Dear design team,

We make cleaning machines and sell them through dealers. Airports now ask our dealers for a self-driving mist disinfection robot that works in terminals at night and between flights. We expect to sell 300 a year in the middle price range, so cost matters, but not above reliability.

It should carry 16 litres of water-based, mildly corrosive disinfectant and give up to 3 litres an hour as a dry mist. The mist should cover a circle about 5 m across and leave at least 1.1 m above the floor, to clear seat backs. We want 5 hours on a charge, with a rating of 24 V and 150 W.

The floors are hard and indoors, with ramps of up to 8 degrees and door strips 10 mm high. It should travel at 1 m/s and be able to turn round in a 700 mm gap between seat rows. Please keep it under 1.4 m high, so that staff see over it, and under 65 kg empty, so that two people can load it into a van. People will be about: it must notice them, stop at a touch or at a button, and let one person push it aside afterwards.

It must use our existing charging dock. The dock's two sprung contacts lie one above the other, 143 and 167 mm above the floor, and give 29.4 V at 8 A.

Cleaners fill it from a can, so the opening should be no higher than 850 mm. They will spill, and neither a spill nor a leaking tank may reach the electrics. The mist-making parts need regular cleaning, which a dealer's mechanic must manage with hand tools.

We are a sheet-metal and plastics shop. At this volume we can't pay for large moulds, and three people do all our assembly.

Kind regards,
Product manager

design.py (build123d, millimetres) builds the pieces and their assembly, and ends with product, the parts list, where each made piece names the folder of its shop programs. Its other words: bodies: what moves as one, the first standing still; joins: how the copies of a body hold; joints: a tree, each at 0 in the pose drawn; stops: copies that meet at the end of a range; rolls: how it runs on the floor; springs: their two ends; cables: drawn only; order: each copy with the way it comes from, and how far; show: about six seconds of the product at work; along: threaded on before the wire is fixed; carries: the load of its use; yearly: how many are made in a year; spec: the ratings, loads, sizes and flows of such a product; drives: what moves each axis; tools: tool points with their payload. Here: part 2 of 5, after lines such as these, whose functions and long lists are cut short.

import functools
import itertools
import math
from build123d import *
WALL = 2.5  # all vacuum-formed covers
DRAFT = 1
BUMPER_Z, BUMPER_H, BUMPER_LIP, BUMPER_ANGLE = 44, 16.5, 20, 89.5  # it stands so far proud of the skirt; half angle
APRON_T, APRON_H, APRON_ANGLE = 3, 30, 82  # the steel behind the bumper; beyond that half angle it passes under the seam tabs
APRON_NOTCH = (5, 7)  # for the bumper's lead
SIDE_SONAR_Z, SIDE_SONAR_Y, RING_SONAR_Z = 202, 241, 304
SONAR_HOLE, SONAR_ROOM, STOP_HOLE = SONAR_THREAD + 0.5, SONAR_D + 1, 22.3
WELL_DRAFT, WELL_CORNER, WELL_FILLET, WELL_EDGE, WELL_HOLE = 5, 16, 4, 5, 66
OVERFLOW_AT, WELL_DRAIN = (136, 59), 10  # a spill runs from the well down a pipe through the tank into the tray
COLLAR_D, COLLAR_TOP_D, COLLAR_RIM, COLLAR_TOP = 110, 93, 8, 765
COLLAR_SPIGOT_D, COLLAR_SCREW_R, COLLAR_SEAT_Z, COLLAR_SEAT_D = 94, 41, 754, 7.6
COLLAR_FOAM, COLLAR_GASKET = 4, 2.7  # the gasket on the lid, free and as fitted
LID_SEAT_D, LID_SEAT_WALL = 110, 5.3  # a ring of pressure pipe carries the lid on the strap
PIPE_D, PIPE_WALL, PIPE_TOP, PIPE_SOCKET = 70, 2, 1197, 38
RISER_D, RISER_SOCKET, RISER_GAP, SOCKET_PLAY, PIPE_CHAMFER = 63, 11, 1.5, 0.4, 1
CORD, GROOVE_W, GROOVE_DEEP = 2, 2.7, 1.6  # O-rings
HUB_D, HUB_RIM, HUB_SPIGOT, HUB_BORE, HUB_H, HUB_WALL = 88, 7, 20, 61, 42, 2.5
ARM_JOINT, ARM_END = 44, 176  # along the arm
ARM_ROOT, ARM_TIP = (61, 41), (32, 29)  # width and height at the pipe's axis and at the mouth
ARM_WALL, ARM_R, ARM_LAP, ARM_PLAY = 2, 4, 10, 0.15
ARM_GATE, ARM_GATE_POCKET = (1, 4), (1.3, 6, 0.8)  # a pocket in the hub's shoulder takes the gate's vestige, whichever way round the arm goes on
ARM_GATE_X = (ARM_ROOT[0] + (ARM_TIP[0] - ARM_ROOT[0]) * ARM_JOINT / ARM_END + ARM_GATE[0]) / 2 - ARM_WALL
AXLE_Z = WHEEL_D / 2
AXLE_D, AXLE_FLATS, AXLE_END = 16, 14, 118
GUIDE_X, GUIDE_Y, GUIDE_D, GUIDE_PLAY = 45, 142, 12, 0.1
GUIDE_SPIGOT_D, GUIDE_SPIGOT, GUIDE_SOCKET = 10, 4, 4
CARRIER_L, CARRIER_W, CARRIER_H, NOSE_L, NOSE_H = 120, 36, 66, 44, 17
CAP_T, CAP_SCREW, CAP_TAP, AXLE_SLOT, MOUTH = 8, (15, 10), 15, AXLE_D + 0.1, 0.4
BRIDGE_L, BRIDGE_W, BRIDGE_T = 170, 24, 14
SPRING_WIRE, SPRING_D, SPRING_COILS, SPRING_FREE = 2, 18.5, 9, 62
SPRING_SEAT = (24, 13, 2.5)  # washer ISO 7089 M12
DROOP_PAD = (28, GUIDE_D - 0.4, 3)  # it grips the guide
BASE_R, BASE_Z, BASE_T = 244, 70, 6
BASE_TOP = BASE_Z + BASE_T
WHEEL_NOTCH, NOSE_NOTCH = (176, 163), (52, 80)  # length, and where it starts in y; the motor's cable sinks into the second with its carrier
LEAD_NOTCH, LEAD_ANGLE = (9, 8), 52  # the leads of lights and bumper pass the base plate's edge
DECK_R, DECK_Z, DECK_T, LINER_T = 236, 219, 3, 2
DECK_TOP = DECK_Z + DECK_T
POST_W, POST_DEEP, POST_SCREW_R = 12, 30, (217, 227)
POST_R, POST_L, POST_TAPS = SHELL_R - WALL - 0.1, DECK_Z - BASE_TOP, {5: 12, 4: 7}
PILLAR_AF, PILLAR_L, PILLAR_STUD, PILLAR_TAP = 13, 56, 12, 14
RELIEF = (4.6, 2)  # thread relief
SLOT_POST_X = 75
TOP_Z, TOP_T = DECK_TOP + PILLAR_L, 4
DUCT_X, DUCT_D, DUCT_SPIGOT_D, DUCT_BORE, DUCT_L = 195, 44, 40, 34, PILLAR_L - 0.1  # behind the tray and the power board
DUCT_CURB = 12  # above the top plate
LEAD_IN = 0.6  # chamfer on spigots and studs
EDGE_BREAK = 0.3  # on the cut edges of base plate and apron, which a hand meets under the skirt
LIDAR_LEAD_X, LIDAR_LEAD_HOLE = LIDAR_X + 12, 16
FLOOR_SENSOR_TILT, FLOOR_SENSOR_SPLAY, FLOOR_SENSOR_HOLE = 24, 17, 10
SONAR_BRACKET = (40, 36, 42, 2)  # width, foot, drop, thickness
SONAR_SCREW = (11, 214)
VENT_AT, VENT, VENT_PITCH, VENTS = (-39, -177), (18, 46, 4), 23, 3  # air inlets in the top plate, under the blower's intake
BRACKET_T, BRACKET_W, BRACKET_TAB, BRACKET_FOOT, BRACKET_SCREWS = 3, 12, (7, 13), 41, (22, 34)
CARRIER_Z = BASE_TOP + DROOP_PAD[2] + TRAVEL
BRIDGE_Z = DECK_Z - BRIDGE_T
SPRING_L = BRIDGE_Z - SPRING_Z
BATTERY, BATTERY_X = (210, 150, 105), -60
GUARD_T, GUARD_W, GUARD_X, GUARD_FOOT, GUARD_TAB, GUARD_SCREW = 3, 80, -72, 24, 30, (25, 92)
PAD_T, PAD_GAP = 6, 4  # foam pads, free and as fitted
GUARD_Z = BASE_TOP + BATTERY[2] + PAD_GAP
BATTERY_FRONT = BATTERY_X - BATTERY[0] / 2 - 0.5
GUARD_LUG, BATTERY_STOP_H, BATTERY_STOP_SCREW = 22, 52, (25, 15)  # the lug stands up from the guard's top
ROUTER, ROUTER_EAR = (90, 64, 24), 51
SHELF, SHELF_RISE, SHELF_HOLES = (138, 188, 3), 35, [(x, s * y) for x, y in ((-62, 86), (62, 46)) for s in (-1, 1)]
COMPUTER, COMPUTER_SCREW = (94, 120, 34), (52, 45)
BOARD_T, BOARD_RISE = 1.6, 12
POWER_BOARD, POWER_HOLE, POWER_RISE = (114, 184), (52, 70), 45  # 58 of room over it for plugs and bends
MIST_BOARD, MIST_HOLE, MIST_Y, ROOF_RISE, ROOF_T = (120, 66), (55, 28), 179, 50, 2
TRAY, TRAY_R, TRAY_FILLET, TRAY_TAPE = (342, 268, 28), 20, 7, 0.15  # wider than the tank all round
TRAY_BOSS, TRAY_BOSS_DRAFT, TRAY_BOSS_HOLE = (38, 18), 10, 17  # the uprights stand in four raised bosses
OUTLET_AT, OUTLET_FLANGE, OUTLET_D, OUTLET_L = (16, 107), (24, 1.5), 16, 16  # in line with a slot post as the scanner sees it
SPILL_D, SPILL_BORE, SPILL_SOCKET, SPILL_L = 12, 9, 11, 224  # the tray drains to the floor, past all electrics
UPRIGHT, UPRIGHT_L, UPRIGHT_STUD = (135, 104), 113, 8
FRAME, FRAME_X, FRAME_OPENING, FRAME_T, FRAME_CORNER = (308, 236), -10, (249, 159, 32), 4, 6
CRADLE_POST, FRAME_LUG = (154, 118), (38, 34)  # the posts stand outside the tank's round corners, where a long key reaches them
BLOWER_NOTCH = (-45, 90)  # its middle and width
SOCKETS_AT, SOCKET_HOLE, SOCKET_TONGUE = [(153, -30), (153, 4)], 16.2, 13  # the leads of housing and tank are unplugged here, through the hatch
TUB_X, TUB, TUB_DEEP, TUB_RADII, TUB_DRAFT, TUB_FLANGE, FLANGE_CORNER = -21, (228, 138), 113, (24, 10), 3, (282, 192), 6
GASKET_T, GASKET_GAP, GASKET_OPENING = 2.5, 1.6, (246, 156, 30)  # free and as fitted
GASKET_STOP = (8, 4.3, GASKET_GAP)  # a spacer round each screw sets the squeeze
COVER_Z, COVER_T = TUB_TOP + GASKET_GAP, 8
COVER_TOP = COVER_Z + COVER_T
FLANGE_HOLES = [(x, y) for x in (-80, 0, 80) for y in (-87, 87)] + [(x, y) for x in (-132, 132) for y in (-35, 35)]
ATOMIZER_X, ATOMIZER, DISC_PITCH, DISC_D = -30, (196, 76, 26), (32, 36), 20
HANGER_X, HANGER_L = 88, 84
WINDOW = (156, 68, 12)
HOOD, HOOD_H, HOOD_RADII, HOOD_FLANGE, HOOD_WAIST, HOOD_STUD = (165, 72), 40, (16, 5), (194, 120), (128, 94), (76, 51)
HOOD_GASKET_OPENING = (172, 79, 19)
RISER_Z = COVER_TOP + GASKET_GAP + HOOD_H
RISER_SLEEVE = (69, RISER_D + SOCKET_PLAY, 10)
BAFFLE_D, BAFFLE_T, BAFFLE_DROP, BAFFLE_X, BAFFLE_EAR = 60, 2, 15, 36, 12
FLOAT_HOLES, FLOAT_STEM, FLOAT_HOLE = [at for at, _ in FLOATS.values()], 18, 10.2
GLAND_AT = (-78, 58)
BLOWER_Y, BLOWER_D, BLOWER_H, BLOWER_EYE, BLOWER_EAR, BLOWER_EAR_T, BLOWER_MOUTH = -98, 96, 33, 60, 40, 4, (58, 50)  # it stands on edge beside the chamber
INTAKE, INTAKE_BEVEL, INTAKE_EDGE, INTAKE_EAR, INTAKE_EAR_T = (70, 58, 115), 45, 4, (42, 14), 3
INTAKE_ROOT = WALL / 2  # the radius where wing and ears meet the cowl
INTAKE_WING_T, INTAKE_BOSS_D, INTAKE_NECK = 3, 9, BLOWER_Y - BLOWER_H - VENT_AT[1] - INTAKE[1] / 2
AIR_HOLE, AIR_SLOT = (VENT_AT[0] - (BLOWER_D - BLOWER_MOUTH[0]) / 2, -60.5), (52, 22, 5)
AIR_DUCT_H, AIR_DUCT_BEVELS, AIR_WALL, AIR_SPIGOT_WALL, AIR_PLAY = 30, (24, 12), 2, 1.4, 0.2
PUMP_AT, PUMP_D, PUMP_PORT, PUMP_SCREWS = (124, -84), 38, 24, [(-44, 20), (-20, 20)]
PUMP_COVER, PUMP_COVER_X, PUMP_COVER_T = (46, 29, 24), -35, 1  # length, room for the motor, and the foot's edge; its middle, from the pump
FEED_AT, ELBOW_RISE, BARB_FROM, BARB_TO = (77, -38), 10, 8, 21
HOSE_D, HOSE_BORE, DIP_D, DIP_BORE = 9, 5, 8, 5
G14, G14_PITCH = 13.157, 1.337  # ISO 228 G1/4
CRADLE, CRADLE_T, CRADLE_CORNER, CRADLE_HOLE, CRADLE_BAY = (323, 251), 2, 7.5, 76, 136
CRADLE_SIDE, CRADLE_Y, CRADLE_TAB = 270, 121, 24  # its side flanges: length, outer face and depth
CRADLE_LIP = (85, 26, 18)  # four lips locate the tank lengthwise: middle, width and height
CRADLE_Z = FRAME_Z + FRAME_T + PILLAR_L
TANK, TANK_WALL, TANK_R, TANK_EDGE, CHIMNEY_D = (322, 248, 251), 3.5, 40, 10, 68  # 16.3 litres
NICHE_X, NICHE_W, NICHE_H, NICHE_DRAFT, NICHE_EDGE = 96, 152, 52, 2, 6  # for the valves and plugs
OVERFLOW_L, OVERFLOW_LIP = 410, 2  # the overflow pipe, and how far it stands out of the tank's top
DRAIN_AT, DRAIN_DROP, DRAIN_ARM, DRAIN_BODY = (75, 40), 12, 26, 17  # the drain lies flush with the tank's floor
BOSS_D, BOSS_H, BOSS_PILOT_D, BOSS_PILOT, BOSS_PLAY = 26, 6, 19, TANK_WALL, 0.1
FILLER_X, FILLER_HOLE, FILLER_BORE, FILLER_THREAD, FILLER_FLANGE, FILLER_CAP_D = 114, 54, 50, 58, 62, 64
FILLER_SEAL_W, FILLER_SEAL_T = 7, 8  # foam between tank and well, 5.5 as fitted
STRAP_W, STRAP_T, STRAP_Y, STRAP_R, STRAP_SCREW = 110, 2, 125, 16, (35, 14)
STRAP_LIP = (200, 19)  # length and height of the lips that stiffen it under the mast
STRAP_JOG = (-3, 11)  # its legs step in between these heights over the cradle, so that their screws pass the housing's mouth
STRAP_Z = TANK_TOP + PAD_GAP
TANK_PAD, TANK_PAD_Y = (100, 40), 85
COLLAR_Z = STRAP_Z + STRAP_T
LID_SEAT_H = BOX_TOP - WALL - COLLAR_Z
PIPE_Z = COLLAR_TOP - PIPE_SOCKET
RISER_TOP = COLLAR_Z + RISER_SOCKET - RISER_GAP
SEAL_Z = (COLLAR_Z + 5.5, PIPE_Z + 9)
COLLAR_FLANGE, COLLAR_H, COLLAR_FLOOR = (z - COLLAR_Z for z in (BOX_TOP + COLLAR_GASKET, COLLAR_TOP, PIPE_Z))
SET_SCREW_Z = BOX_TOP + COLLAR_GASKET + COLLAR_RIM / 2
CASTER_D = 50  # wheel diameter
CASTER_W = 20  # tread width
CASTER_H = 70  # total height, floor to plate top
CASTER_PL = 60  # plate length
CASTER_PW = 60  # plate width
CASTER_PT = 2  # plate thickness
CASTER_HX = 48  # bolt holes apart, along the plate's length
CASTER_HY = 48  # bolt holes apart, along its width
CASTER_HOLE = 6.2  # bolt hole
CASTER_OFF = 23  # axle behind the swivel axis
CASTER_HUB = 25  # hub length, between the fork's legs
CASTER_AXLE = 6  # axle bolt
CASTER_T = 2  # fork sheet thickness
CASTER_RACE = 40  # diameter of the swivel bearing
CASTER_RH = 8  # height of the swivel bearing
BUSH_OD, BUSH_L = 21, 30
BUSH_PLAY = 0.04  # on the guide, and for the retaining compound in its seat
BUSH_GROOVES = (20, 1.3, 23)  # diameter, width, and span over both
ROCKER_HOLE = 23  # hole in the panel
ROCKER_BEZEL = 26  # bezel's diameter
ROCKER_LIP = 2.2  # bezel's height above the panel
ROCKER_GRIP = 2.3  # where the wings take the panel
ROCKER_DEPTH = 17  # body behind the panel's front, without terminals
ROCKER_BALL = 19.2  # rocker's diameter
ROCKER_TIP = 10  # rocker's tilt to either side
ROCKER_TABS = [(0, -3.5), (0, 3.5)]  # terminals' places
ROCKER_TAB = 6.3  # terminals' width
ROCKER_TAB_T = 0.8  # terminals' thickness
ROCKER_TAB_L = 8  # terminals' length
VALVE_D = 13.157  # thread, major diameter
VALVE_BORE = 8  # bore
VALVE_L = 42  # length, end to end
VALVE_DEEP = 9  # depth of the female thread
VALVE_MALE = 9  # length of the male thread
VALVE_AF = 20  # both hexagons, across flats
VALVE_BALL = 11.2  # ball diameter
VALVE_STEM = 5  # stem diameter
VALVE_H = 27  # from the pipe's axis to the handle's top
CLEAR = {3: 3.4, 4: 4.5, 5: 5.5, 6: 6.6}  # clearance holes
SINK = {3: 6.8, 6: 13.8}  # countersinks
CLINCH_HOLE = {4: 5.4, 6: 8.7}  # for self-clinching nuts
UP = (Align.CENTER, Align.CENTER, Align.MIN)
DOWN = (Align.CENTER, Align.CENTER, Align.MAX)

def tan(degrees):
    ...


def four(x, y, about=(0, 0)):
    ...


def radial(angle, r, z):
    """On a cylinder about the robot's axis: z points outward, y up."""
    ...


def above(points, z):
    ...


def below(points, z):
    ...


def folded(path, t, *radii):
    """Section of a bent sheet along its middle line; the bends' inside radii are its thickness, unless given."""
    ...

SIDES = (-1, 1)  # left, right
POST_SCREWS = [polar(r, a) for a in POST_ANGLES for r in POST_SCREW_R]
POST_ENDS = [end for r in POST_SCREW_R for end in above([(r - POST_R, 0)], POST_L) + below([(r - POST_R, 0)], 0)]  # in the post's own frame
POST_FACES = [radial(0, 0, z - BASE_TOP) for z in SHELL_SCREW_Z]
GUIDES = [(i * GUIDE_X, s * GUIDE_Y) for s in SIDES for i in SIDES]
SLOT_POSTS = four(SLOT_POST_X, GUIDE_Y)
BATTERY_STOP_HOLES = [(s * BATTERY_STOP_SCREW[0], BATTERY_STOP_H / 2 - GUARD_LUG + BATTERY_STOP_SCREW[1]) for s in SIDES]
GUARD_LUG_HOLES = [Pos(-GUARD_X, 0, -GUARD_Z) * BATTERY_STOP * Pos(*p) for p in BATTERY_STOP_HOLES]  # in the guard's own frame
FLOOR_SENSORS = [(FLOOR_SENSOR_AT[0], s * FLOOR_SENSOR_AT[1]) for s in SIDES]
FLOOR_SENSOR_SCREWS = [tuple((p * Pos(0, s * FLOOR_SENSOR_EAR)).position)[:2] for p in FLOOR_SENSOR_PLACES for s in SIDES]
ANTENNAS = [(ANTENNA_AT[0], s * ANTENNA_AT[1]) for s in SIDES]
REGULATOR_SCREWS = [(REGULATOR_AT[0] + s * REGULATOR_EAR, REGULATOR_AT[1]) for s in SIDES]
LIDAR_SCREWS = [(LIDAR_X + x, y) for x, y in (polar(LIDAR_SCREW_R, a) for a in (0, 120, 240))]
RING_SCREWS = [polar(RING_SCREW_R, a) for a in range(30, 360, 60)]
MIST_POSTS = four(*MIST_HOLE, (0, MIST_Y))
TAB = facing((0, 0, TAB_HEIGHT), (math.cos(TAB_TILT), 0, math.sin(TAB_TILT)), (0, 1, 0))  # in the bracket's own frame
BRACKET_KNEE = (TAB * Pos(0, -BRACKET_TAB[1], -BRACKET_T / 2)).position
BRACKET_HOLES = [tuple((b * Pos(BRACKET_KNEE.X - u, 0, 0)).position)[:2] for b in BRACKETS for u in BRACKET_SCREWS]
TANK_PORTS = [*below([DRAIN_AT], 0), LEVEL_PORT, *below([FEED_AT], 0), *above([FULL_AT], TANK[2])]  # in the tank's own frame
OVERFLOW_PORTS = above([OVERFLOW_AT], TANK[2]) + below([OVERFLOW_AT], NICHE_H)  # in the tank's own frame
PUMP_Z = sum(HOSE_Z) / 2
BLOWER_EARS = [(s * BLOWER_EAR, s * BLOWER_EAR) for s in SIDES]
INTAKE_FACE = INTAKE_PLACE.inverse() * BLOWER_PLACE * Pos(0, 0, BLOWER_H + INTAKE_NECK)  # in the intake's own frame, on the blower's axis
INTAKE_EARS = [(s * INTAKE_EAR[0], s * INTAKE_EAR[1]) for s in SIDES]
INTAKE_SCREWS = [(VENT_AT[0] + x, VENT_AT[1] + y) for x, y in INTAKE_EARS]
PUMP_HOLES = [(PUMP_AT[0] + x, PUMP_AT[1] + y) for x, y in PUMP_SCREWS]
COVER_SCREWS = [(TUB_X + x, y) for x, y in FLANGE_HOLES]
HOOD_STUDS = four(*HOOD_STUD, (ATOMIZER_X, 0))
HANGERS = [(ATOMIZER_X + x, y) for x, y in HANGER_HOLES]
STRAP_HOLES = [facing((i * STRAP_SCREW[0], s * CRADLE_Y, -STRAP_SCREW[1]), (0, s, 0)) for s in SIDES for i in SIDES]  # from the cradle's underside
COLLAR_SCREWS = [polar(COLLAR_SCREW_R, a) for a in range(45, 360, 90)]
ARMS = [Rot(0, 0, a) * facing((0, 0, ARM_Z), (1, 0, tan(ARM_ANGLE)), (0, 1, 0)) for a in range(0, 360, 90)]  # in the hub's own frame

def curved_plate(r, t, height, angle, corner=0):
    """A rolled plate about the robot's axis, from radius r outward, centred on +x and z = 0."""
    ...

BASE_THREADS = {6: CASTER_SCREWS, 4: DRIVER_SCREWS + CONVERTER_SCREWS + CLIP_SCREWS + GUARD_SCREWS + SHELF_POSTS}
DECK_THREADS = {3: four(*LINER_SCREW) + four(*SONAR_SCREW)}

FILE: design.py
TOP_THREADS = {4: RING_SCREWS + BRACKET_HOLES + REGULATOR_SCREWS + INTAKE_SCREWS + ANTENNAS, 3: MIST_POSTS + FLOOR_SENSOR_SCREWS}
SHELF_THREADS = {3: four(*COMPUTER_SCREW) + four(*POWER_HOLE)}


def make_base_plate():
    with BuildPart() as plate:
        with BuildSketch():
            Circle(BASE_R)
            for length, start in (WHEEL_NOTCH, NOSE_NOTCH):
                with Locations(*[(0, s * BASE_R) for s in SIDES]):
                    RectangleRounded(length, 2 * (BASE_R - start), 5, mode=Mode.SUBTRACT)
            with Locations(*[Rot(0, 0, a) * Pos(BASE_R, 0) for a in (LEAD_ANGLE, 180 - LEAD_ANGLE)]):
                SlotOverall(2 * LEAD_NOTCH[0], LEAD_NOTCH[1], mode=Mode.SUBTRACT)
            for d, points in (*BASE_THREADS.items(), (CLEAR[5], POST_SCREWS), (GUIDE_SPIGOT_D, GUIDES)):
                with Locations(*points):
                    Circle(d / 2, mode=Mode.SUBTRACT)
        extrude(amount=BASE_T)
    return plate.part


def make_bumper_apron():
    """Stitch-welded round the base plate's front edge, it backs the bumper and the skirt over it."""
    with BuildPart() as apron:
        for height, angle in ((APRON_H, APRON_ANGLE), (BUMPER_H, BUMPER_ANGLE)):
            add(Pos(0, 0, height / 2) * curved_plate(BASE_R, APRON_T, height, angle))
        chamfer(apron.edges().filter_by(GeomType.CIRCLE).group_by(Axis.Z)[0], EDGE_BREAK)
        with Locations(radial(-LEAD_ANGLE, BASE_R, 0)):
            Box(APRON_NOTCH[0], 2 * APRON_NOTCH[1], 3 * APRON_T, mode=Mode.SUBTRACT)
    return apron.part


def make_deck_plate():
    with BuildPart() as plate:
        with BuildSketch():
            Circle(DECK_R)
            for d, points in (*DECK_THREADS.items(), (CLEAR[5], POST_SCREWS), (CLEAR[6], SLOT_POSTS), (CLEAR[3], LIDAR_SCREWS), (LIDAR_LEAD_HOLE, [(LIDAR_LEAD_X, 0)]),
                              (DUCT_SPIGOT_D + 0.4, [(DUCT_X, 0)]), (SPILL_D + 1, [OUTLET_AT])):
                with Locations(*points):
                    Circle(d / 2, mode=Mode.SUBTRACT)
        extrude(amount=DECK_T)
    return plate.part


def make_top_plate():
    with BuildPart() as plate:
        with BuildSketch():
            Circle(DECK_R)
            for d, points in (*TOP_THREADS.items(), (CLEAR[6], SLOT_POSTS), (CLINCH_HOLE[6], four(*UPRIGHT)), (DUCT_SPIGOT_D + 0.4, [(DUCT_X, 0)]),
                              (OUTLET_D + 2, [OUTLET_AT]), (FLOOR_SENSOR_HOLE, FLOOR_SENSORS)):
                with Locations(*points):
                    Circle(d / 2, mode=Mode.SUBTRACT)
            with Locations(VENT_AT):
                with GridLocations(VENT_PITCH, 0, VENTS, 1):
                    RectangleRounded(*VENT, mode=Mode.SUBTRACT)
        extrude(amount=TOP_T)
    return plate.part


def make_frame_post():
    """Flat bar between base and deck; its outer edge, at x = 0, takes the shell's screws."""
    with BuildPart() as post:
        Box(POST_DEEP, POST_W, POST_L, align=(Align.MAX, Align.CENTER, Align.MIN))
        for d, places in ((5, POST_ENDS), (4, POST_FACES)):
            with Locations(*places):
                Cylinder(d / 2, POST_TAPS[d], align=DOWN, mode=Mode.SUBTRACT)
    return post.part


def pillar(length, stud):
    """Hexagon pillar with an M6 stud below and an M6 thread above."""
    with BuildPart() as part:
        with BuildSketch():
            RegularPolygon(PILLAR_AF / 2, 6, major_radius=False)
        extrude(amount=length)
        Cylinder(RELIEF[0] / 2, RELIEF[1], align=DOWN)
        with Locations((0, 0, -RELIEF[1])):
            Cylinder(6 / 2, stud - RELIEF[1], align=DOWN)
        chamfer(part.edges().group_by(Axis.Z)[0], LEAD_IN)
        with Locations((0, 0, length)):
            Cylinder(6 / 2, PILLAR_TAP, align=DOWN, mode=Mode.SUBTRACT)
    return part.part


def make_pillar():
    return pillar(PILLAR_L, PILLAR_STUD)


def make_upright():
    return pillar(UPRIGHT_L, UPRIGHT_STUD)


def make_atomizer_hanger():
    return pillar(HANGER_L, PILLAR_STUD)


def make_cable_duct():
    """It leads the cables across the scanner slot; its spigots stand in deck and top plate."""
    with BuildPart() as duct:
        with Locations((0, 0, -DECK_T)):
            Cylinder(DUCT_SPIGOT_D / 2, DECK_T + PILLAR_L + TOP_T + DUCT_CURB, align=UP)
            Cylinder(DUCT_BORE / 2, DECK_T + PILLAR_L + TOP_T + DUCT_CURB, align=UP, mode=Mode.SUBTRACT)
        chamfer(duct.edges().filter_by(GeomType.CIRCLE), LEAD_IN)
        with BuildSketch():
            Circle(DUCT_D / 2)
            Circle(DUCT_BORE / 2, mode=Mode.SUBTRACT)
        extrude(amount=DUCT_L)
    return duct.part


def make_sonar_bracket():
    """Its foot lies on the deck; the face that takes the sonar is y = 0."""
    width, foot, drop, t = SONAR_BRACKET
    with BuildPart() as bracket:
        with BuildSketch(Plane.YZ):
            add(folded([(-foot, t / 2), (-t / 2, t / 2), (-t / 2, t - drop)], t))
        extrude(amount=width / 2, both=True)
        with Locations(*[(s * SONAR_SCREW[0], SONAR_SCREW[1] - SIDE_SONAR_Y) for s in SIDES]):
            Cylinder(CLEAR[3] / 2, 3 * t, mode=Mode.SUBTRACT)
        with Locations(radial(90, 0, SIDE_SONAR_Z - DECK_TOP)):
            Cylinder(SONAR_HOLE / 2, 3 * t, mode=Mode.SUBTRACT)
    return bracket.part


def make_housing_bracket():
    """It stands on the top plate; its tab lies under the shoulder's slope."""
    tip, knee = (TAB * Pos(0, BRACKET_TAB[0], -BRACKET_T / 2)).position, BRACKET_KNEE
    with BuildPart() as bracket:
        with BuildSketch(Plane.XZ):
            add(folded([(knee.X - BRACKET_FOOT, BRACKET_T / 2), (knee.X, BRACKET_T / 2), (knee.X, knee.Z), (tip.X, tip.Z)], BRACKET_T))
        extrude(amount=BRACKET_W / 2, both=True)
        with Locations(*[(knee.X - u, 0) for u in BRACKET_SCREWS]):
            Cylinder(CLEAR[4] / 2, 3 * BRACKET_T, mode=Mode.SUBTRACT)
        with Locations(TAB):
            Cylinder(CLINCH_HOLE[4] / 2, 3 * BRACKET_T, mode=Mode.SUBTRACT)
    return bracket.part


# ---- Suspension ----
AXLE_SEAT = AXLE_Z + AXLE_FLATS / 2 - CARRIER_Z  # floor of the axle's slot, in the carrier's own frame
GUIDE_L = BRIDGE_Z + GUIDE_SOCKET - BASE_TOP


def make_wheel_carrier():
    """It runs on two guides, in two ball bushes each; the cap draws the axle's flat against the floor of its slot."""
    with BuildPart() as carrier:
        Box(CARRIER_L, CARRIER_W, CARRIER_H, align=UP)
        Box(NOSE_L, CARRIER_W, NOSE_H, align=DOWN)
        with Locations((0, 0, AXLE_SEAT)):
            Box(AXLE_SLOT, CARRIER_W, NOSE_H, align=DOWN, mode=Mode.SUBTRACT)
        with Locations(*above([(s * GUIDE_X, 0) for s in SIDES], CARRIER_H), *below([(s * GUIDE_X, 0) for s in SIDES], 0)):
            CounterSinkHole(BUSH_OD / 2, BUSH_OD / 2 + MOUTH, CARRIER_H, 90)
        with Locations(*below(four(*CAP_SCREW), -NOSE_H)):
            Cylinder(5 / 2, CAP_TAP, align=DOWN, mode=Mode.SUBTRACT)
    return carrier.part


def make_axle_cap():
    with BuildPart() as cap:
        with BuildSketch():
            RectangleRounded(NOSE_L, CARRIER_W, 3)
            with Locations(*four(*CAP_SCREW)):
                Circle(CLEAR[5] / 2, mode=Mode.SUBTRACT)
        extrude(amount=CAP_T)
    return cap.part


def make_guide():
    """Cut from hardened and ground 12 h6 shaft."""
    with BuildPart() as guide:
        Cylinder(GUIDE_D / 2, GUIDE_L, align=UP)
        Cylinder((GUIDE_SPIGOT_D - GUIDE_PLAY) / 2, GUIDE_SPIGOT, align=DOWN)
        chamfer(guide.edges().group_by(Axis.Z)[0] + guide.edges().group_by(Axis.Z)[-1], LEAD_IN)
        with Locations(*above([(0, 0)], GUIDE_L), *below([(0, 0)], -GUIDE_SPIGOT)):
            Cylinder(6 / 2, PILLAR_TAP, align=DOWN, mode=Mode.SUBTRACT)
    return guide.part


def make_guide_bridge():
    """Upper block of a suspension: it seats the springs and takes two slot posts."""
    with BuildPart() as bridge:
        Box(BRIDGE_L, BRIDGE_W, BRIDGE_T, align=UP)
        with Locations(*above([(s * GUIDE_X, 0) for s in SIDES], BRIDGE_T)):
            CounterSinkHole(CLEAR[6] / 2, SINK[6] / 2, BRIDGE_T, 90)
        with Locations(*below([(s * GUIDE_X, 0) for s in SIDES], 0)):
            CounterSinkHole((GUIDE_D + GUIDE_PLAY) / 2, GUIDE_D / 2 + MOUTH, GUIDE_SOCKET, 90)
        with Locations(*[(x, 0) for x in (-SLOT_POST_X, 0, SLOT_POST_X)]):
            Cylinder(6 / 2, BRIDGE_T, align=UP, mode=Mode.SUBTRACT)
    return bridge.part


def ring_of(outside, bore, height):
    with BuildPart() as ring:
        with BuildSketch():
            Circle(outside / 2)
            Circle(bore / 2, mode=Mode.SUBTRACT)
        extrude(amount=height)
    return ring.part


def make_spring():
    return ring_of(SPRING_D, SPRING_D - 2 * SPRING_WIRE, SPRING_L)


def make_spring_seat():
    return ring_of(*SPRING_SEAT)


def make_droop_pad():
    return ring_of(*DROOP_PAD)


# ---- Battery guard, shelves and boards ----
def make_battery_guard():
    """A hat over the battery, with a tab behind it and a lug for the stop in front. z = 0 is the underside of its top."""
    t, side, foot = GUARD_T, BATTERY[1] / 2 + 0.5 + GUARD_T / 2, BASE_TOP - GUARD_Z + GUARD_T / 2
    front, rear = BATTERY_FRONT - GUARD_X + t / 2, BATTERY_FRONT + BATTERY[0] + 1 - GUARD_X + t / 2
    with BuildPart() as guard:
        with BuildSketch(Plane.YZ):
            add(folded([(-side - GUARD_FOOT, foot), (-side, foot), (-side, t / 2), (side, t / 2), (side, foot), (side + GUARD_FOOT, foot)], t))
        extrude(amount=GUARD_W / 2, both=True)
        with BuildSketch(Plane.XZ):
            add(folded([(front, GUARD_LUG), (front, t / 2), (rear, t / 2), (rear, -GUARD_TAB)], t))
        extrude(amount=GUARD_W / 2, both=True)
        with Locations(*above(four(*GUARD_SCREW), foot)):
            Cylinder(CLEAR[4] / 2, 2 * t, mode=Mode.SUBTRACT)
        with Locations(*[(s * ROUTER_EAR, 0) for s in SIDES]):
            Cylinder(3 / 2, 3 * t, mode=Mode.SUBTRACT)
        with Locations(*GUARD_LUG_HOLES):
            Cylinder(4 / 2, 3 * t, mode=Mode.SUBTRACT)
    return guard.part


def make_foam_pad():
    with BuildPart() as pad:
        with BuildSketch():
            RectangleRounded(*TANK_PAD, 5)
        extrude(amount=PAD_T)
    return pad.part


def drilled_plate(size, t, corner, holes):
    with BuildPart() as plate:
        with BuildSketch():
            RectangleRounded(*size, corner)
            for d, points in holes:
                with Locations(*points):
                    Circle(d / 2, mode=Mode.SUBTRACT)
        extrude(amount=t)
    return plate.part


def make_battery_stop():
    """With the front shell and this plate off, the battery slides out."""
    return drilled_plate((GUARD_W, BATTERY_STOP_H), GUARD_T, 5, [(CLEAR[4], BATTERY_STOP_HOLES)])


def make_shelf():
    return drilled_plate(SHELF[:2], SHELF[2], 8, [*SHELF_THREADS.items(), (CLEAR[4], SHELF_HOLES), (50, [(0, -35), (0, 35)])])


def make_power_board():
    return drilled_plate(POWER_BOARD, BOARD_T, 3, [(3.2, four(*POWER_HOLE))])


def make_mist_board():
    return drilled_plate(MIST_BOARD, BOARD_T, 3, [(3.2, four(*MIST_HOLE))])


def make_board_roof():
    return drilled_plate([v + 6 for v in MIST_BOARD], ROOF_T, 6, [(CLEAR[3], four(*MIST_HOLE))])


# ---- Upper frame, tank and mist chamber ----
def tray_body(inset=0, past=0):
    with BuildPart() as boss:
        with BuildSketch(Plane.XY.offset(inset)):
            Circle(TRAY_BOSS[0] / 2 - WALL + inset * (1 - tan(TRAY_BOSS_DRAFT)))
        extrude(amount=TRAY_BOSS[1], taper=TRAY_BOSS_DRAFT)
        fillet(boss.edges().group_by(Axis.Z)[-1], 1.5 + inset)
    with BuildPart() as body:
        with BuildSketch(Plane.XY.offset(inset)):
            RectangleRounded(*[v - 2 * inset * (1 - tan(TUB_DRAFT)) for v in TRAY[:2]], TRAY_R - inset)
        extrude(amount=TRAY[2] - inset + past, taper=-TUB_DRAFT)
        fillet(body.edges().group_by(Axis.Z)[0], TRAY_FILLET - inset)
        with Locations(*four(*UPRIGHT)):
            add(boss.part, mode=Mode.SUBTRACT)
        fillet(body.faces().sort_by(Axis.Z)[0].inner_wires().edges(), 4 - inset)
    return body.part


def make_drip_tray():
    """It catches what runs off tank, hoses, drain and chamber."""
    with BuildPart() as tray:
        add(tray_body())
        add(tray_body(WALL, 1), mode=Mode.SUBTRACT)
        for d, points in ((TRAY_BOSS_HOLE, four(*UPRIGHT)), (OUTLET_D + 0.2, [OUTLET_AT])):
            with Locations(*points):
                Cylinder(d / 2, TRAY[2], align=UP, mode=Mode.SUBTRACT)
    return tray.part


def make_spill_pipe():
    return ring_of(SPILL_D, SPILL_BORE, SPILL_L)


def make_overflow_pipe():
    return ring_of(SPILL_D, SPILL_BORE, OVERFLOW_L)


def make_chamber_frame():
    """The chamber hangs in it by its flange; its lugs carry the cradle's posts, its tongue the sockets."""
    (socket_x, left), right = SOCKETS_AT[0], OVERFLOW_AT[1]
    rim = FRAME[0] / 2 - FRAME_X - CRADLE_POST[0]
    with BuildPart() as frame:
        with BuildSketch():
            with Locations((FRAME_X, 0)):
                Rectangle(*FRAME)
            with Locations(*four(*[post + rim - lug / 2 for post, lug in zip(CRADLE_POST, FRAME_LUG)])):
                RectangleRounded(*FRAME_LUG, FRAME_CORNER)
            with Locations((socket_x - SOCKET_TONGUE, (left + right) / 2)):
                RectangleRounded(4 * SOCKET_TONGUE, right - left + 2 * SOCKET_TONGUE, FRAME_CORNER)
            with Locations((TUB_X, 0)):
                RectangleRounded(*FRAME_OPENING, mode=Mode.SUBTRACT)
            with Locations((BLOWER_NOTCH[0], BLOWER_Y - BLOWER_H / 2)):
                RectangleRounded(BLOWER_NOTCH[1], BLOWER_H + 2, 3, mode=Mode.SUBTRACT)
            for d, points in ((4, COVER_SCREWS), (CLEAR[6], four(*UPRIGHT) + four(*CRADLE_POST)), (SOCKET_HOLE, [*SOCKETS_AT, OVERFLOW_AT])):
                with Locations(*points):
                    Circle(d / 2, mode=Mode.SUBTRACT)
        extrude(amount=FRAME_T)
    return frame.part


def pan_body(size, deep, radii, inset, flange, thick):
    """A formed pan as a solid on its flange, or, with an inset, the room in it; z = 0 is its bottom."""
    rim, (corner, edge) = deep - WALL + inset, radii
    with BuildPart() as body:
        with BuildSketch(Plane.XY.offset(inset)):
            RectangleRounded(*[v - 2 * inset * (1 - tan(TUB_DRAFT)) for v in size], corner - inset)
        extrude(amount=rim - inset, taper=-TUB_DRAFT)
        fillet(body.edges().group_by(Axis.Z)[0], edge - inset)
        with Locations((0, 0, rim)):
            Box(*flange, thick, align=UP)
        fillet(body.faces().filter_by(Plane.XY).sort_by(Axis.Z)[1].inner_wires()[0].edges(), 2.5 + inset)
    return body.part


def tub_body(inset=0, flange=TUB_FLANGE, thick=WALL):
    return pan_body(TUB, TUB_DEEP, TUB_RADII, inset, flange, thick)


def hood_body(inset=0, flange=HOOD_FLANGE, thick=WALL):
    return pan_body(HOOD, HOOD_H, HOOD_RADII, inset, flange, thick)


def make_mist_chamber():
    with BuildPart() as tub:
        add(tub_body())
        add(tub_body(WALL), mode=Mode.SUBTRACT)
        with Locations(*above(FLANGE_HOLES, TUB_DEEP)):
            Cylinder(CLEAR[4] / 2, 3 * WALL, mode=Mode.SUBTRACT)
    return tub.part


def make_chamber_gasket():
    with BuildPart() as gasket:
        add(drilled_plate(TUB_FLANGE, GASKET_T, FLANGE_CORNER, [(GASKET_STOP[0] - 0.2, FLANGE_HOLES)]))  # the spacers are captive in its holes
        with BuildSketch():
            RectangleRounded(*GASKET_OPENING)
        extrude(amount=GASKET_T, mode=Mode.SUBTRACT)
    return gasket.part


COVER_THREADS = {3: PUMP_HOLES, 4: HOOD_STUDS, 12: [GLAND_AT], G14: [FEED_AT]}
RISER_BORE = RISER_D - 2 * PIPE_WALL


def make_chamber_cover():
    """Every thread and screw that passes through it is set in sealant"""
    with BuildPart() as cover:
        with BuildSketch():
            with Locations((TUB_X, 0)):
                RectangleRounded(*TUB_FLANGE, FLANGE_CORNER)
            for at, size in (((ATOMIZER_X, 0), WINDOW), (AIR_HOLE, AIR_SLOT)):
                with Locations(at):
                    RectangleRounded(*size, mode=Mode.SUBTRACT)
            for d, points in (*COVER_THREADS.items(), (CLEAR[4], COVER_SCREWS), (FLOAT_HOLE, FLOAT_HOLES)):
                with Locations(*points):
                    Circle(d / 2, mode=Mode.SUBTRACT)
        extrude(amount=COVER_T)
        with Locations(*above(HANGERS, COVER_T)):
            CounterSinkHole(CLEAR[6] / 2, SINK[6] / 2, COVER_T, 90)
    return cover.part


def hood_outline():
    """The flange is waisted, to pass the floats and the air duct."""
    with BuildSketch() as outline:
        Rectangle(*HOOD_FLANGE)
        with GridLocations(0, HOOD_FLANGE[1], 1, 2):
            Rectangle(HOOD_WAIST[0], HOOD_FLANGE[1] - HOOD_WAIST[1], mode=Mode.SUBTRACT)
        fillet(outline.vertices(), FLANGE_CORNER)
    return outline.sketch


def make_mist_hood():
    """Built roof down; the riser stands over its hole."""
    with BuildPart() as hood:
        add(hood_body())
        add(hood_body(WALL), mode=Mode.SUBTRACT)
        with BuildSketch():
            add(hood_outline())
            for d, points in ((CLEAR[4], four(*HOOD_STUD)), (RISER_BORE, [(-ATOMIZER_X, 0)])):
                with Locations(*points):
                    Circle(d / 2, mode=Mode.SUBTRACT)
        extrude(amount=HOOD_H, mode=Mode.INTERSECT)
    return hood.part


def make_hood_gasket():
    with BuildPart() as gasket:
        with BuildSketch():
            add(hood_outline())
            RectangleRounded(*HOOD_GASKET_OPENING, mode=Mode.SUBTRACT)
            with Locations(*four(*HOOD_STUD)):
                Circle(GASKET_STOP[0] / 2 - 0.1, mode=Mode.SUBTRACT)
        extrude(amount=GASKET_T)
    return gasket.part


def make_riser_sleeve():
    return ring_of(*RISER_SLEEVE)


def make_baffle_post():
    return ring_of(DIP_D, DIP_BORE, BAFFLE_DROP)


def make_splash_baffle():
    with BuildPart() as baffle:
        with BuildSketch() as outline:
            Circle(BAFFLE_D / 2)
            SlotCenterToCenter(2 * BAFFLE_X, BAFFLE_EAR)
            fillet([v for v in outline.vertices() if abs(v.X) < BAFFLE_D / 2], 4)
        extrude(amount=BAFFLE_T)
    return baffle.part

def intake_body(inset=0):
    """The intake's cowl as a solid, or, with an inset, the room in it."""
    side, far, top = INTAKE[0] / 2 - inset, inset - INTAKE[1] / 2, INTAKE[2] - inset
    lean, bevel = top * tan(DRAFT), INTAKE_BEVEL - 0.6 * inset
    near = [INTAKE[1] / 2 - share * inset for share in (0.8, 1.2)]  # this wall is upright outside, and has its draft within
    with BuildPart() as body:
        with BuildSketch(Plane.YZ):
            Polygon((far, 0), (near[0], 0), (near[1], top), (far + lean + bevel, top), (far + lean, top - bevel), align=None)
        extrude(amount=side, both=True)
        with BuildSketch(Plane.XZ):
            Polygon((-side, 0), (side, 0), (side - lean, top), (lean - side, top), align=None)
        extrude(amount=INTAKE[1], both=True, mode=Mode.INTERSECT)
        fillet([e for e in body.edges() if e.center().Z > 1 and (inset or e.center().Y < near[1] - 1)], INTAKE_EDGE - inset)
    return body.part


def intake_bores():
    """The neck's bore and the holes for the blower's screws."""
    length = INTAKE_WING_T + INTAKE_NECK
    with BuildPart() as bores:
        for d, points in ((BLOWER_EYE - 2, [(0, 0)]), (CLEAR[4], BLOWER_EARS)):
            with Locations(*[INTAKE_FACE * p for p in below(points, INTAKE_WING_T)]):
                Cone(d / 2, d / 2 + length * tan(DRAFT / 2), length, align=UP)
    return bores.part


def make_air_intake():
    """It carries the blower and leads the filtered air to it from the top plate's slots, so that none passes a board."""
    near, half = INTAKE[1] / 2, BLOWER_EAR + INTAKE_BOSS_D / 2 + 1.5
    top = INTAKE_FACE.position.Z + half
    with BuildPart() as intake:
        with BuildSketch(Plane.YZ):
            Polygon((near - INTAKE_WING_T, 0), (near, 0), (near, top), (near - INTAKE_WING_T + top * tan(DRAFT / 2), top), align=None)
        extrude(amount=half, both=True)
        fillet(intake.edges().filter_by(Axis.Y).group_by(Axis.Z)[-1], INTAKE_EDGE)
        add(intake_body())
        back = intake.faces().sort_by_distance((half - INTAKE_EDGE, near - INTAKE_WING_T, top / 2))[0]
        fillet(back.edges().filter_by(lambda e: abs(e.center().X) < INTAKE[0] / 2 and e.center().Z < top - 1), INTAKE_ROOT)
        for d, points in ((BLOWER_EYE + 4, [(0, 0)]), (INTAKE_BOSS_D, BLOWER_EARS)):
            with Locations(*[INTAKE_FACE * p for p in below(points, 0)]):
                Cone(d / 2, d / 2 - INTAKE_NECK * tan(DRAFT), INTAKE_NECK, align=UP)
        fillet(intake.faces().filter_by(Plane.XZ).sort_by(SortBy.AREA)[-1].inner_wires().edges(), 1)
        with BuildSketch():
            for x, y in INTAKE_EARS:
                SlotCenterPoint((math.copysign(INTAKE[0] / 2, x), y), (x, y), 12)
            with Locations(*INTAKE_EARS):
                Circle(CLEAR[4] / 2, mode=Mode.SUBTRACT)
        extrude(amount=INTAKE_EAR_T)
        fillet([intake.edges().sort_by_distance((math.copysign(INTAKE[0] / 2, x), y, INTAKE_EAR_T))[0] for x, y in INTAKE_EARS], INTAKE_ROOT)
        add([intake_body(WALL), intake_bores()], mode=Mode.SUBTRACT)
    return intake.part


def make_air_duct():
    """It turns the blower's air over and down into the chamber; the origin is the middle of its hole in the cover."""
    width, mouth = BLOWER_MOUTH[0], BLOWER_Y - BLOWER_H / 2 - AIR_HOLE[1]
    far, near, (outer, inner) = mouth - BLOWER_H / 2, AIR_SLOT[1] / 2 + AIR_WALL, AIR_DUCT_BEVELS
    spigots = ((0, AIR_SLOT, COVER_T), (mouth, (width - 2 * AIR_WALL, BLOWER_H - 2 * AIR_WALL, AIR_WALL), 7))
    with BuildPart() as duct:
        with BuildSketch(Plane.YZ) as side:
            Polygon((far, 0), (near, 0), (near, AIR_DUCT_H - inner), (near - inner, AIR_DUCT_H), (far + outer, AIR_DUCT_H), (far, AIR_DUCT_H - outer), align=None)
        extrude(amount=width / 2, both=True)
        with BuildSketch(Plane.YZ):
            add(side.sketch_local)
            offset(amount=-AIR_WALL)
        extrude(amount=width / 2 - AIR_WALL, both=True, mode=Mode.SUBTRACT)
        for y, (length, across, corner), deep in spigots:
            for inset, top, mode in ((AIR_PLAY, 0, Mode.ADD), (AIR_PLAY + AIR_SPIGOT_WALL, AIR_WALL, Mode.SUBTRACT)):
                with BuildSketch(Plane((0, y, top))):
                    RectangleRounded(length - 2 * inset, across - 2 * inset, corner - inset)
                extrude(amount=-deep - top, mode=mode)
    return duct.part


def make_pump_cover():
    """It keeps drips off the pump's motor, and is held by the pump's own screws."""
    (length, room, edge), t = PUMP_COVER, PUMP_COVER_T
    side, foot = (room + t) / 2, COVER_TOP + 2 + t / 2 - PUMP_Z
    with BuildPart() as cover:
        with BuildSketch(Plane.YZ.offset(PUMP_COVER_X)):
            add(folded([(edge, foot), (side, foot), (side, side), (-side, side), (-side, 2)], t))
        extrude(amount=length / 2, both=True)
        with Locations(*above(PUMP_SCREWS, foot)):
            Cylinder(CLEAR[3] / 2, 3 * t, mode=Mode.SUBTRACT)
    return cover.part


DIP_L = 118  # pushed home in the elbow's socket, it ends 2 over the chamber's floor


def make_dip_tube():
    return ring_of(DIP_D, DIP_BORE, DIP_L)


def make_tank_cradle():
    """The tank stands between its lips, and its flanges take the strap; the three lift out as one."""
    t, side, end = CRADLE_T, CRADLE_Y - CRADLE_T / 2, (CRADLE[0] - CRADLE_T) / 2
    lip_y, lip_w, lip_h = CRADLE_LIP
    with BuildPart() as cradle:
        add(drilled_plate(CRADLE, t, CRADLE_CORNER, [(CLEAR[6], four(*CRADLE_POST)), (CRADLE_HOLE, [(0, 0)])]))
        with BuildSketch():  # room for the bends
            with GridLocations(0, CRADLE[1], 1, 2):
                Rectangle(CRADLE_SIDE + 2 * t, CRADLE[1] - 2 * side + 5 * t)
            with GridLocations(CRADLE[0], 0, 2, 1):
                Rectangle(6 * t, 2 * lip_y + lip_w + 2 * t)
        extrude(amount=t, mode=Mode.SUBTRACT)
        with BuildSketch(Plane.YZ):
            for s in SIDES:
                add(folded([(s * (side - 3 * t), t / 2), (s * side, t / 2), (s * side, -CRADLE_TAB)], t))
        extrude(amount=CRADLE_SIDE / 2, both=True)
        with BuildSketch(*[Plane.XZ.offset(s * lip_y) for s in SIDES]):
            for s in SIDES:
                add(folded([(s * (end - 3 * t), t / 2), (s * end, t / 2), (s * end, lip_h)], t))
        extrude(amount=lip_w / 2, both=True)
        with BuildSketch():
            with Locations((CRADLE[0] / 2, 0)):
                RectangleRounded(CRADLE[0] - 2 * NICHE_X + 8, CRADLE_BAY, 8)
            for x, y in (DRAIN_AT, FEED_AT):
                SlotCenterPoint((NICHE_X, y), (x, y), BOSS_D + 4)
        extrude(amount=t, mode=Mode.SUBTRACT)
        with Locations(*STRAP_HOLES):
            Cylinder(CLINCH_HOLE[4] / 2, 3 * t, mode=Mode.SUBTRACT)
    return cradle.part


def make_tank_strap():
    """It holds the tank down and carries the mast's collar; z = 0 is the underside of its top."""
    t, side, low, cradle = STRAP_T, STRAP_Y + STRAP_T / 2, CRADLE_Y + STRAP_T / 2, CRADLE_Z - STRAP_Z
    leg = [(side, t / 2), (side, cradle + STRAP_JOG[1]), (low, cradle + STRAP_JOG[0]), (low, cradle - CRADLE_TAB)]
    with BuildPart() as strap:
        with BuildSketch(Plane.YZ):
            add(folded([(-y, z) for y, z in leg[::-1]] + leg, t, t, t, STRAP_R, STRAP_R, t, t))
        extrude(amount=STRAP_W / 2, both=True)
        with BuildSketch(Plane.XZ):
            lip = STRAP_W / 2 + 1.5 * t
            add(folded([(-lip, STRAP_LIP[1]), (-lip, t / 2), (lip, t / 2), (lip, STRAP_LIP[1])], t))
        extrude(amount=STRAP_LIP[0] / 2, both=True)
        Cylinder(RISER_D / 2 + 1, 3 * t, mode=Mode.SUBTRACT)
        with Locations(*COLLAR_SCREWS):
            Cylinder(CLINCH_HOLE[4] / 2, 3 * t, mode=Mode.SUBTRACT)
        with Locations(*[Pos(0, 0, CRADLE_Z - STRAP_Z) * p for p in STRAP_HOLES]):
            Cylinder(CLEAR[4] / 2, 3 * t, mode=Mode.SUBTRACT)
    return strap.part


@functools.cache
def tank_body(inset=0):
    """The tank as a solid, parted at half its height, with the chimney for the riser and the niche for the valves."""
    length, width, height = TANK
    with BuildPart() as niche:
        with BuildSketch(Plane.XY.offset(-10)):
            with Locations((NICHE_X - 10 * tan(NICHE_DRAFT) - inset, 0)):
                RectangleRounded(100, NICHE_W + 2 * inset, 16 + inset, align=(Align.MIN, Align.CENTER))
        extrude(amount=NICHE_H + 10 + inset, taper=NICHE_DRAFT)
        fillet(niche.edges().group_by(Axis.Z)[-1], 8 + inset)
    with BuildPart() as body:
        with BuildSketch(Plane.XY.offset(height / 2)):
            RectangleRounded(length - 2 * inset, width - 2 * inset, TANK_R - inset)
            Circle(CHIMNEY_D / 2 + inset, mode=Mode.SUBTRACT)
        extrude(amount=height / 2 - inset, both=True, taper=DRAFT)
        fillet(body.edges().group_by(Axis.Z)[-1], TANK_EDGE - inset)
        fillet(body.edges().group_by(Axis.Z)[0], TANK_EDGE - inset)
        add(niche.part, mode=Mode.SUBTRACT)
        fillet(body.edges(Select.NEW), NICHE_EDGE - inset)
    return body.part


TANK_HOLES = [(TANK_PORTS, BOSS_PILOT_D), ([Pos(FILLER_X, 0, TANK[2])], FILLER_HOLE), (OVERFLOW_PORTS, SPILL_D + BOSS_PLAY)]


def make_tank():
    with BuildPart() as tank:
        add(tank_body())
        add(tank_body(TANK_WALL), mode=Mode.SUBTRACT)
        for places, d in TANK_HOLES:
            with Locations(*places):
                Cylinder(d / 2, 3 * TANK_WALL, mode=Mode.SUBTRACT)
    return tank.part


def make_tank_boss():
    """Spin-welded into the tank's wall; tapped G1/4 for a fitting that is sealed with PTFE tape."""
    with BuildPart() as boss:
        Cylinder(BOSS_D / 2, BOSS_H, align=UP)
        Cylinder((BOSS_PILOT_D - BOSS_PLAY) / 2, BOSS_PILOT, align=DOWN)
        chamfer(boss.edges().group_by(Axis.Z)[0], LEAD_IN)
        Cylinder(G14 / 2, 3 * BOSS_H, mode=Mode.SUBTRACT)
    return boss.part


# ---- Mast ----
def chamfered_pipe(d, length, end):
    """One end is chamfered to pass its O-ring."""
    with BuildPart() as pipe:
        add(ring_of(d, d - 2 * PIPE_WALL, length))
        chamfer(pipe.edges().group_by(Axis.Z)[end].sort_by(SortBy.RADIUS)[-1], PIPE_CHAMFER)
    return pipe.part


def make_riser():
    return chamfered_pipe(RISER_D, RISER_TOP - RISER_Z, -1)


def make_mist_pipe():
    return chamfered_pipe(PIPE_D, PIPE_TOP - PIPE_Z, 0)


def make_collar_gasket():
    return ring_of(COLLAR_D - 2, COLLAR_SPIGOT_D + 0.4, COLLAR_FOAM)


def make_lid_seat():
    """Bonded under the lid; the collar clamps the lid on it, so that only this ring and the collar set the gasket's squeeze."""
    return ring_of(LID_SEAT_D, LID_SEAT_D - 2 * LID_SEAT_WALL, LID_SEAT_H)


def make_filler_seal():
    """It seals the well to the tank round the filler and round the overflow pipe."""
    pipe = (OVERFLOW_AT[0] - FILLER_X, OVERFLOW_AT[1])
    with BuildPart() as seal:
        with BuildSketch():
            Circle(WELL_HOLE / 2 + FILLER_SEAL_W)
            SlotCenterPoint(Vector(pipe) / 2, pipe, SPILL_D + 2 * FILLER_SEAL_W)
            Circle(WELL_HOLE / 2, mode=Mode.SUBTRACT)
            with Locations(pipe):
                Circle(SPILL_D / 2 + 0.5, mode=Mode.SUBTRACT)
        extrude(amount=FILLER_SEAL_T)
    return seal.part


def make_pipe_collar():
    """It stands on the tank's strap, holds the lid down, and joins the riser to the pipe. Sockets for 63 and 70 mm pipe."""
    flange, top, floor = COLLAR_FLANGE, COLLAR_H, COLLAR_FLOOR
    low, high = (RISER_D + SOCKET_PLAY) / 2, (PIPE_D + SOCKET_PLAY) / 2
    with BuildPart() as collar:
        with BuildSketch(Plane.XZ):
            Polygon((low + 1, 0), (COLLAR_SPIGOT_D / 2 - 1, 0), (COLLAR_SPIGOT_D / 2, 1), (COLLAR_SPIGOT_D / 2, flange), (COLLAR_D / 2, flange),
                    (COLLAR_D / 2, flange + COLLAR_RIM), (COLLAR_TOP_D / 2, top), (high + 1, top), (high, top - 1), (high, floor), (RISER_BORE / 2, floor),
                    (RISER_BORE / 2, RISER_SOCKET), (low, RISER_SOCKET), (low, 1), align=None)
            for d, z in zip((RISER_D, PIPE_D), SEAL_Z):
                with Locations((d / 2, z - COLLAR_Z)):
                    Rectangle(2 * GROOVE_DEEP, GROOVE_W, mode=Mode.SUBTRACT)
        revolve(axis=Axis.Z)
        with Locations(*above(COLLAR_SCREWS, top)):
            CounterBoreHole(CLEAR[4] / 2, COLLAR_SEAT_D / 2, COLLAR_TOP - COLLAR_SEAT_Z, top)
        with Locations(radial(90, COLLAR_D / 2, SET_SCREW_Z - COLLAR_Z)):
            Cylinder(4 / 2, COLLAR_D / 2 - 30, align=DOWN, mode=Mode.SUBTRACT)
    return collar.part


def arm_body(start, end, inset=0):
    """A stretch of the tapered outlet, along z from the pipe's axis."""
    half = lambda k, s: (ARM_ROOT[k] + (ARM_TIP[k] - ARM_ROOT[k]) * s / ARM_END) / 2 - inset
    with BuildPart() as body:
        for k, plane, mode in ((0, Plane.XZ, Mode.ADD), (1, Plane.YZ, Mode.INTERSECT)):
            with BuildSketch(plane):
                Polygon((-half(k, start), start), (half(k, start), start), (half(k, end), end), (-half(k, end), end), align=None)
            extrude(amount=ARM_ROOT[0], both=True, mode=mode)
        if inset < ARM_R - 1:
            fillet(body.edges().filter_by(lambda e: abs(e.center().Z - (start + end) / 2) < 0.1), ARM_R - inset)
    return body.part


def make_outlet_arm():
    with BuildPart() as arm:
        add(arm_body(ARM_JOINT, ARM_END))
        add(arm_body(ARM_JOINT - 1, ARM_END + 1, ARM_WALL), mode=Mode.SUBTRACT)
    return arm.part


def make_head_hub():
    """Four stubs on a rim; its spigot goes into the pipe, whose end is z = 0."""
    end = ARM_JOINT + ARM_LAP
    stubs = [arm_body(18, ARM_JOINT), arm_body(ARM_JOINT - 1, end, ARM_WALL + ARM_PLAY)]
    ways = [arm_body(12, ARM_JOINT - 2.5, ARM_WALL), arm_body(ARM_JOINT - 3, end + 1, ARM_WALL + 1.8)]
    with BuildPart() as hub:
        Cylinder(HUB_D / 2, HUB_RIM, align=UP)
        Cylinder(HUB_BORE / 2 + HUB_WALL, HUB_H, align=UP)
        for place, stub in itertools.product(ARMS, stubs):
            add(place * stub)
        split(bisect_by=Plane.XY)
        Cylinder(PIPE_D / 2 - PIPE_WALL - ARM_PLAY, HUB_SPIGOT, align=DOWN)
        chamfer(hub.edges().group_by(Axis.Z)[0], LEAD_IN)
        with Locations((0, 0, HUB_H - HUB_WALL)):
            Cylinder(HUB_BORE / 2, HUB_H + HUB_SPIGOT, align=DOWN, mode=Mode.SUBTRACT)
        for place, way in itertools.product(ARMS, ways):
            add(place * way, mode=Mode.SUBTRACT)
        with Locations(*[place * Pos(s * ARM_GATE_X, 0, ARM_JOINT) for place in ARMS for s in SIDES]):
            Box(*ARM_GATE_POCKET, align=DOWN, mode=Mode.SUBTRACT)
    return hub.part


# ---- Bought units ----
def make_caster_plate():
    with BuildPart() as plate:
        with Locations((0, 0, -CASTER_PT / 2)):
            Box(CASTER_PL, CASTER_PW, CASTER_PT)
        fillet(plate.edges().filter_by(Axis.Z), 2.5 * CASTER_PT)
        with GridLocations(CASTER_HX, CASTER_HY, 2, 2):
            Hole(CASTER_HOLE / 2)
        with Locations((0, 0, -CASTER_PT)):  # upper ball race
            Cone(0.36 * CASTER_RACE, 0.46 * CASTER_RACE, 0.45 * CASTER_RH, rotation=(180, 0, 0), align=(Align.CENTER, Align.CENTER, Align.MIN))
        floor = CASTER_PT + CASTER_RH + CASTER_T
        with Locations((0, 0, -floor / 2 - 0.2)):  # king pin, riveted under the fork
            Cylinder(CASTER_AXLE / 2 + 1, floor + 0.4 - CASTER_PT)
        with Locations((0, 0, -floor - 0.2)):
            Cone(0.8 * CASTER_AXLE + 1, 0.6 * CASTER_AXLE, 0.3 * CASTER_AXLE, rotation=(180, 0, 0), align=(Align.CENTER, Align.CENTER, Align.MIN))
        Cylinder(0.8 * CASTER_AXLE, CASTER_PT, mode=Mode.SUBTRACT)  # the pin's head lies sunk in the plate
    return plate.part


def make_caster_fork():
    top, axle = -CASTER_PT - CASTER_RH, CASTER_D / 2 - CASTER_H
    with BuildPart() as fork:
        with BuildSketch(Plane.YZ):  # bent sheet: a crown and two legs
            with Locations((0, top - CASTER_H)):
                RectangleRounded(CASTER_HUB + 2 * CASTER_T, 2 * CASTER_H, 2.5 * CASTER_T)
                RectangleRounded(CASTER_HUB, 2 * CASTER_H - 2 * CASTER_T, 1.5 * CASTER_T, mode=Mode.SUBTRACT)
        extrude(amount=2 * CASTER_D, both=True)
        with BuildSketch(Plane.XZ):  # outline from the side
            with Locations((-CASTER_OFF, axle)):
                Circle(1.3 * CASTER_AXLE)
            with Locations((0, top - CASTER_RH / 2)):
                Rectangle(CASTER_RACE, CASTER_RH)
            make_hull()
        extrude(amount=CASTER_D, both=True, mode=Mode.INTERSECT)
        with Locations((0, 0, top)):  # lower ball race
            Cone(CASTER_RACE / 2, 0.46 * CASTER_RACE, 0.5 * CASTER_RH, align=(Align.CENTER, Align.CENTER, Align.MIN))
        with Locations((0, 0, top)):
            Cylinder(CASTER_AXLE / 2 + 1.1, 3 * CASTER_RH, mode=Mode.SUBTRACT)
        with Locations(Location((-CASTER_OFF, 0, axle), (90, 0, 0))):
            Cylinder(CASTER_AXLE / 2, CASTER_HUB + 2 * CASTER_T + 1.6 * CASTER_AXLE)
        for side in (-1, 1):  # bolt head and nut
            with BuildSketch(Plane((-CASTER_OFF, side * (CASTER_HUB / 2 + CASTER_T), axle), (1, 0, 0), (0, side, 0))):
                RegularPolygon(0.8 * CASTER_AXLE, 6, major_radius=False)
            extrude(amount=0.65 * CASTER_AXLE)
    return fork.part


def make_caster_wheel():
    with BuildPart() as wheel:
        with Locations(Location((-CASTER_OFF, 0, CASTER_D / 2 - CASTER_H), (90, 0, 0))):
            Cylinder(CASTER_D / 2, CASTER_W)
        fillet(wheel.edges().filter_by(GeomType.CIRCLE), 0.16 * CASTER_W)
        for side in (-1, 1):
            with Locations(Location((-CASTER_OFF, side * CASTER_W / 2, CASTER_D / 2 - CASTER_H), (90, 0, 0))):
                Cylinder(0.38 * CASTER_D, 0.06 * CASTER_W, mode=Mode.SUBTRACT)  # the rim lies in from the tread
                Cylinder(0.33 * CASTER_D, 0.6 * CASTER_W, mode=Mode.SUBTRACT)
        with Locations(Location((-CASTER_OFF, 0, CASTER_D / 2 - CASTER_H), (90, 0, 0))):
            Cylinder(0.9 * CASTER_AXLE + 2, CASTER_HUB - 0.4)
            Cylinder(CASTER_AXLE / 2 + 0.1, 2 * CASTER_HUB, mode=Mode.SUBTRACT)
    return wheel.part


def make_guide_bush():
    d, width, span = BUSH_GROOVES
    with BuildPart() as bush:
        Cylinder((BUSH_OD - BUSH_PLAY) / 2, BUSH_L, align=DOWN)
        chamfer(bush.edges().filter_by(GeomType.CIRCLE), MOUTH)
        with Locations(*[(0, 0, s * (span - width) / 2 - BUSH_L / 2) for s in SIDES]):
            Cylinder(BUSH_OD / 2, width, mode=Mode.SUBTRACT)
            Cylinder(d / 2, width)
        Cylinder((GUIDE_D + BUSH_PLAY) / 2, BUSH_L, align=DOWN, mode=Mode.SUBTRACT)
    return bush.part


def make_switch_body():
    r, down = ROCKER_HOLE / 2 - 0.15, (Align.CENTER, Align.CENTER, Align.MAX)
    with BuildPart() as body:
        Cylinder(ROCKER_BEZEL / 2, ROCKER_LIP, align=(Align.CENTER, Align.CENTER, Align.MIN))
        fillet(body.edges().group_by(Axis.Z)[-1], ROCKER_LIP / 2)
        Cylinder(r, ROCKER_DEPTH, align=down)
        for a in (-12, 168):  # sprung wings, as fitted: their slope grips the hole's back edge
            with BuildSketch(Plane.XZ.rotated((0, 0, a))):
                Polygon((r - 1, -ROCKER_GRIP), (r - 1, 1 - ROCKER_DEPTH), (r - 0.2, 1 - ROCKER_DEPTH), (r + 0.9, -ROCKER_GRIP - 0.7), (r + 0.15, -ROCKER_GRIP), align=None)
            revolve(axis=Axis.Z, revolution_arc=24)
        Sphere(ROCKER_BALL / 2 + 0.2, mode=Mode.SUBTRACT)  # the seat that the rocker tips in
        with Locations(*[(x, y, 0.5 - ROCKER_DEPTH) for x, y in ROCKER_TABS]):
            Box(ROCKER_TAB, ROCKER_TAB_T, ROCKER_TAB_L + 0.5, align=down)
        with Locations(*[Location((x, y, 3 - ROCKER_DEPTH - ROCKER_TAB_L), (90, 0, 0)) for x, y in ROCKER_TABS]):
            Cylinder(ROCKER_TAB / 6, 2, mode=Mode.SUBTRACT)
    return body.part


def make_switch_rocker():
    r, up = ROCKER_BALL / 2, ROCKER_LIP - 0.2
    with BuildPart() as rocker:
        with Locations(Location((0, 0, 0), (ROCKER_TIP, 0, 0))):
            Sphere(r)  # a ball cut to a rocker, so that it tips in its seat without a gap
            with Locations((0, 0, -r / 2)):
                Box(2 * r, 2 * r, r, align=(Align.CENTER, Align.CENTER, Align.MAX), mode=Mode.SUBTRACT)
            for side, align in ((1, Align.MIN), (-1, Align.MAX)):
                with Locations(Location((0, 0, up), (side * ROCKER_TIP, 0, 0))):
                    Box(3 * r, 3 * r, 2 * r, align=(Align.CENTER, align, Align.MIN), mode=Mode.SUBTRACT)
            with Locations(Location((0, 0, up), (ROCKER_TIP, 0, 0))):
                with Locations((0, r / 2, 0)):
                    Box(r / 12, r / 3, 0.4, mode=Mode.SUBTRACT)  # I
            with Locations(Location((0, 0, up), (-ROCKER_TIP, 0, 0))):
                with Locations((0, -r / 2, 0)):
                    Torus(r / 6, r / 24, mode=Mode.SUBTRACT)  # O
    return rocker.part


def make_valve_body():
    with BuildPart() as body:
        with BuildSketch(Plane.YZ.offset(VALVE_MALE - VALVE_L / 2)):
            Circle(VALVE_AF / 2 - 0.5)
        extrude(amount=VALVE_L - VALVE_MALE - 1)
        with BuildSketch(Plane.YZ.offset(VALVE_L / 2)):
            RegularPolygon(VALVE_AF / 2, 6, major_radius=False)
        extrude(amount=-VALVE_DEEP - 2)
        with BuildSketch(Plane.YZ.offset(VALVE_MALE - VALVE_L / 2)):  # a second hexagon, to screw the male end in
            RegularPolygon(VALVE_AF / 2, 6, major_radius=False)
        extrude(amount=5)
        with BuildSketch(Plane.YZ.offset(-VALVE_L / 2)):
            Circle(VALVE_D / 2)
        extrude(amount=VALVE_MALE + 1)
        chamfer(body.edges().group_by(Axis.X)[0], 0.06 * VALVE_D)
        Cylinder(VALVE_STEM / 2 + 2.5, 0.62 * VALVE_H, align=(Align.CENTER, Align.CENTER, Align.MIN))  # the stem's neck
        with Locations(Rotation(0, 90, 0)):
            Cylinder(VALVE_BORE / 2, VALVE_L, mode=Mode.SUBTRACT)
        with Locations(Location(((VALVE_L - VALVE_DEEP) / 2, 0, 0), (0, 90, 0))):
            Cylinder(VALVE_D / 2, VALVE_DEEP, mode=Mode.SUBTRACT)
        Sphere(VALVE_BALL / 2 + 0.15, mode=Mode.SUBTRACT)
        Cylinder(VALVE_STEM / 2 + 0.1, VALVE_H, align=(Align.CENTER, Align.CENTER, Align.MIN), mode=Mode.SUBTRACT)
    return body.part
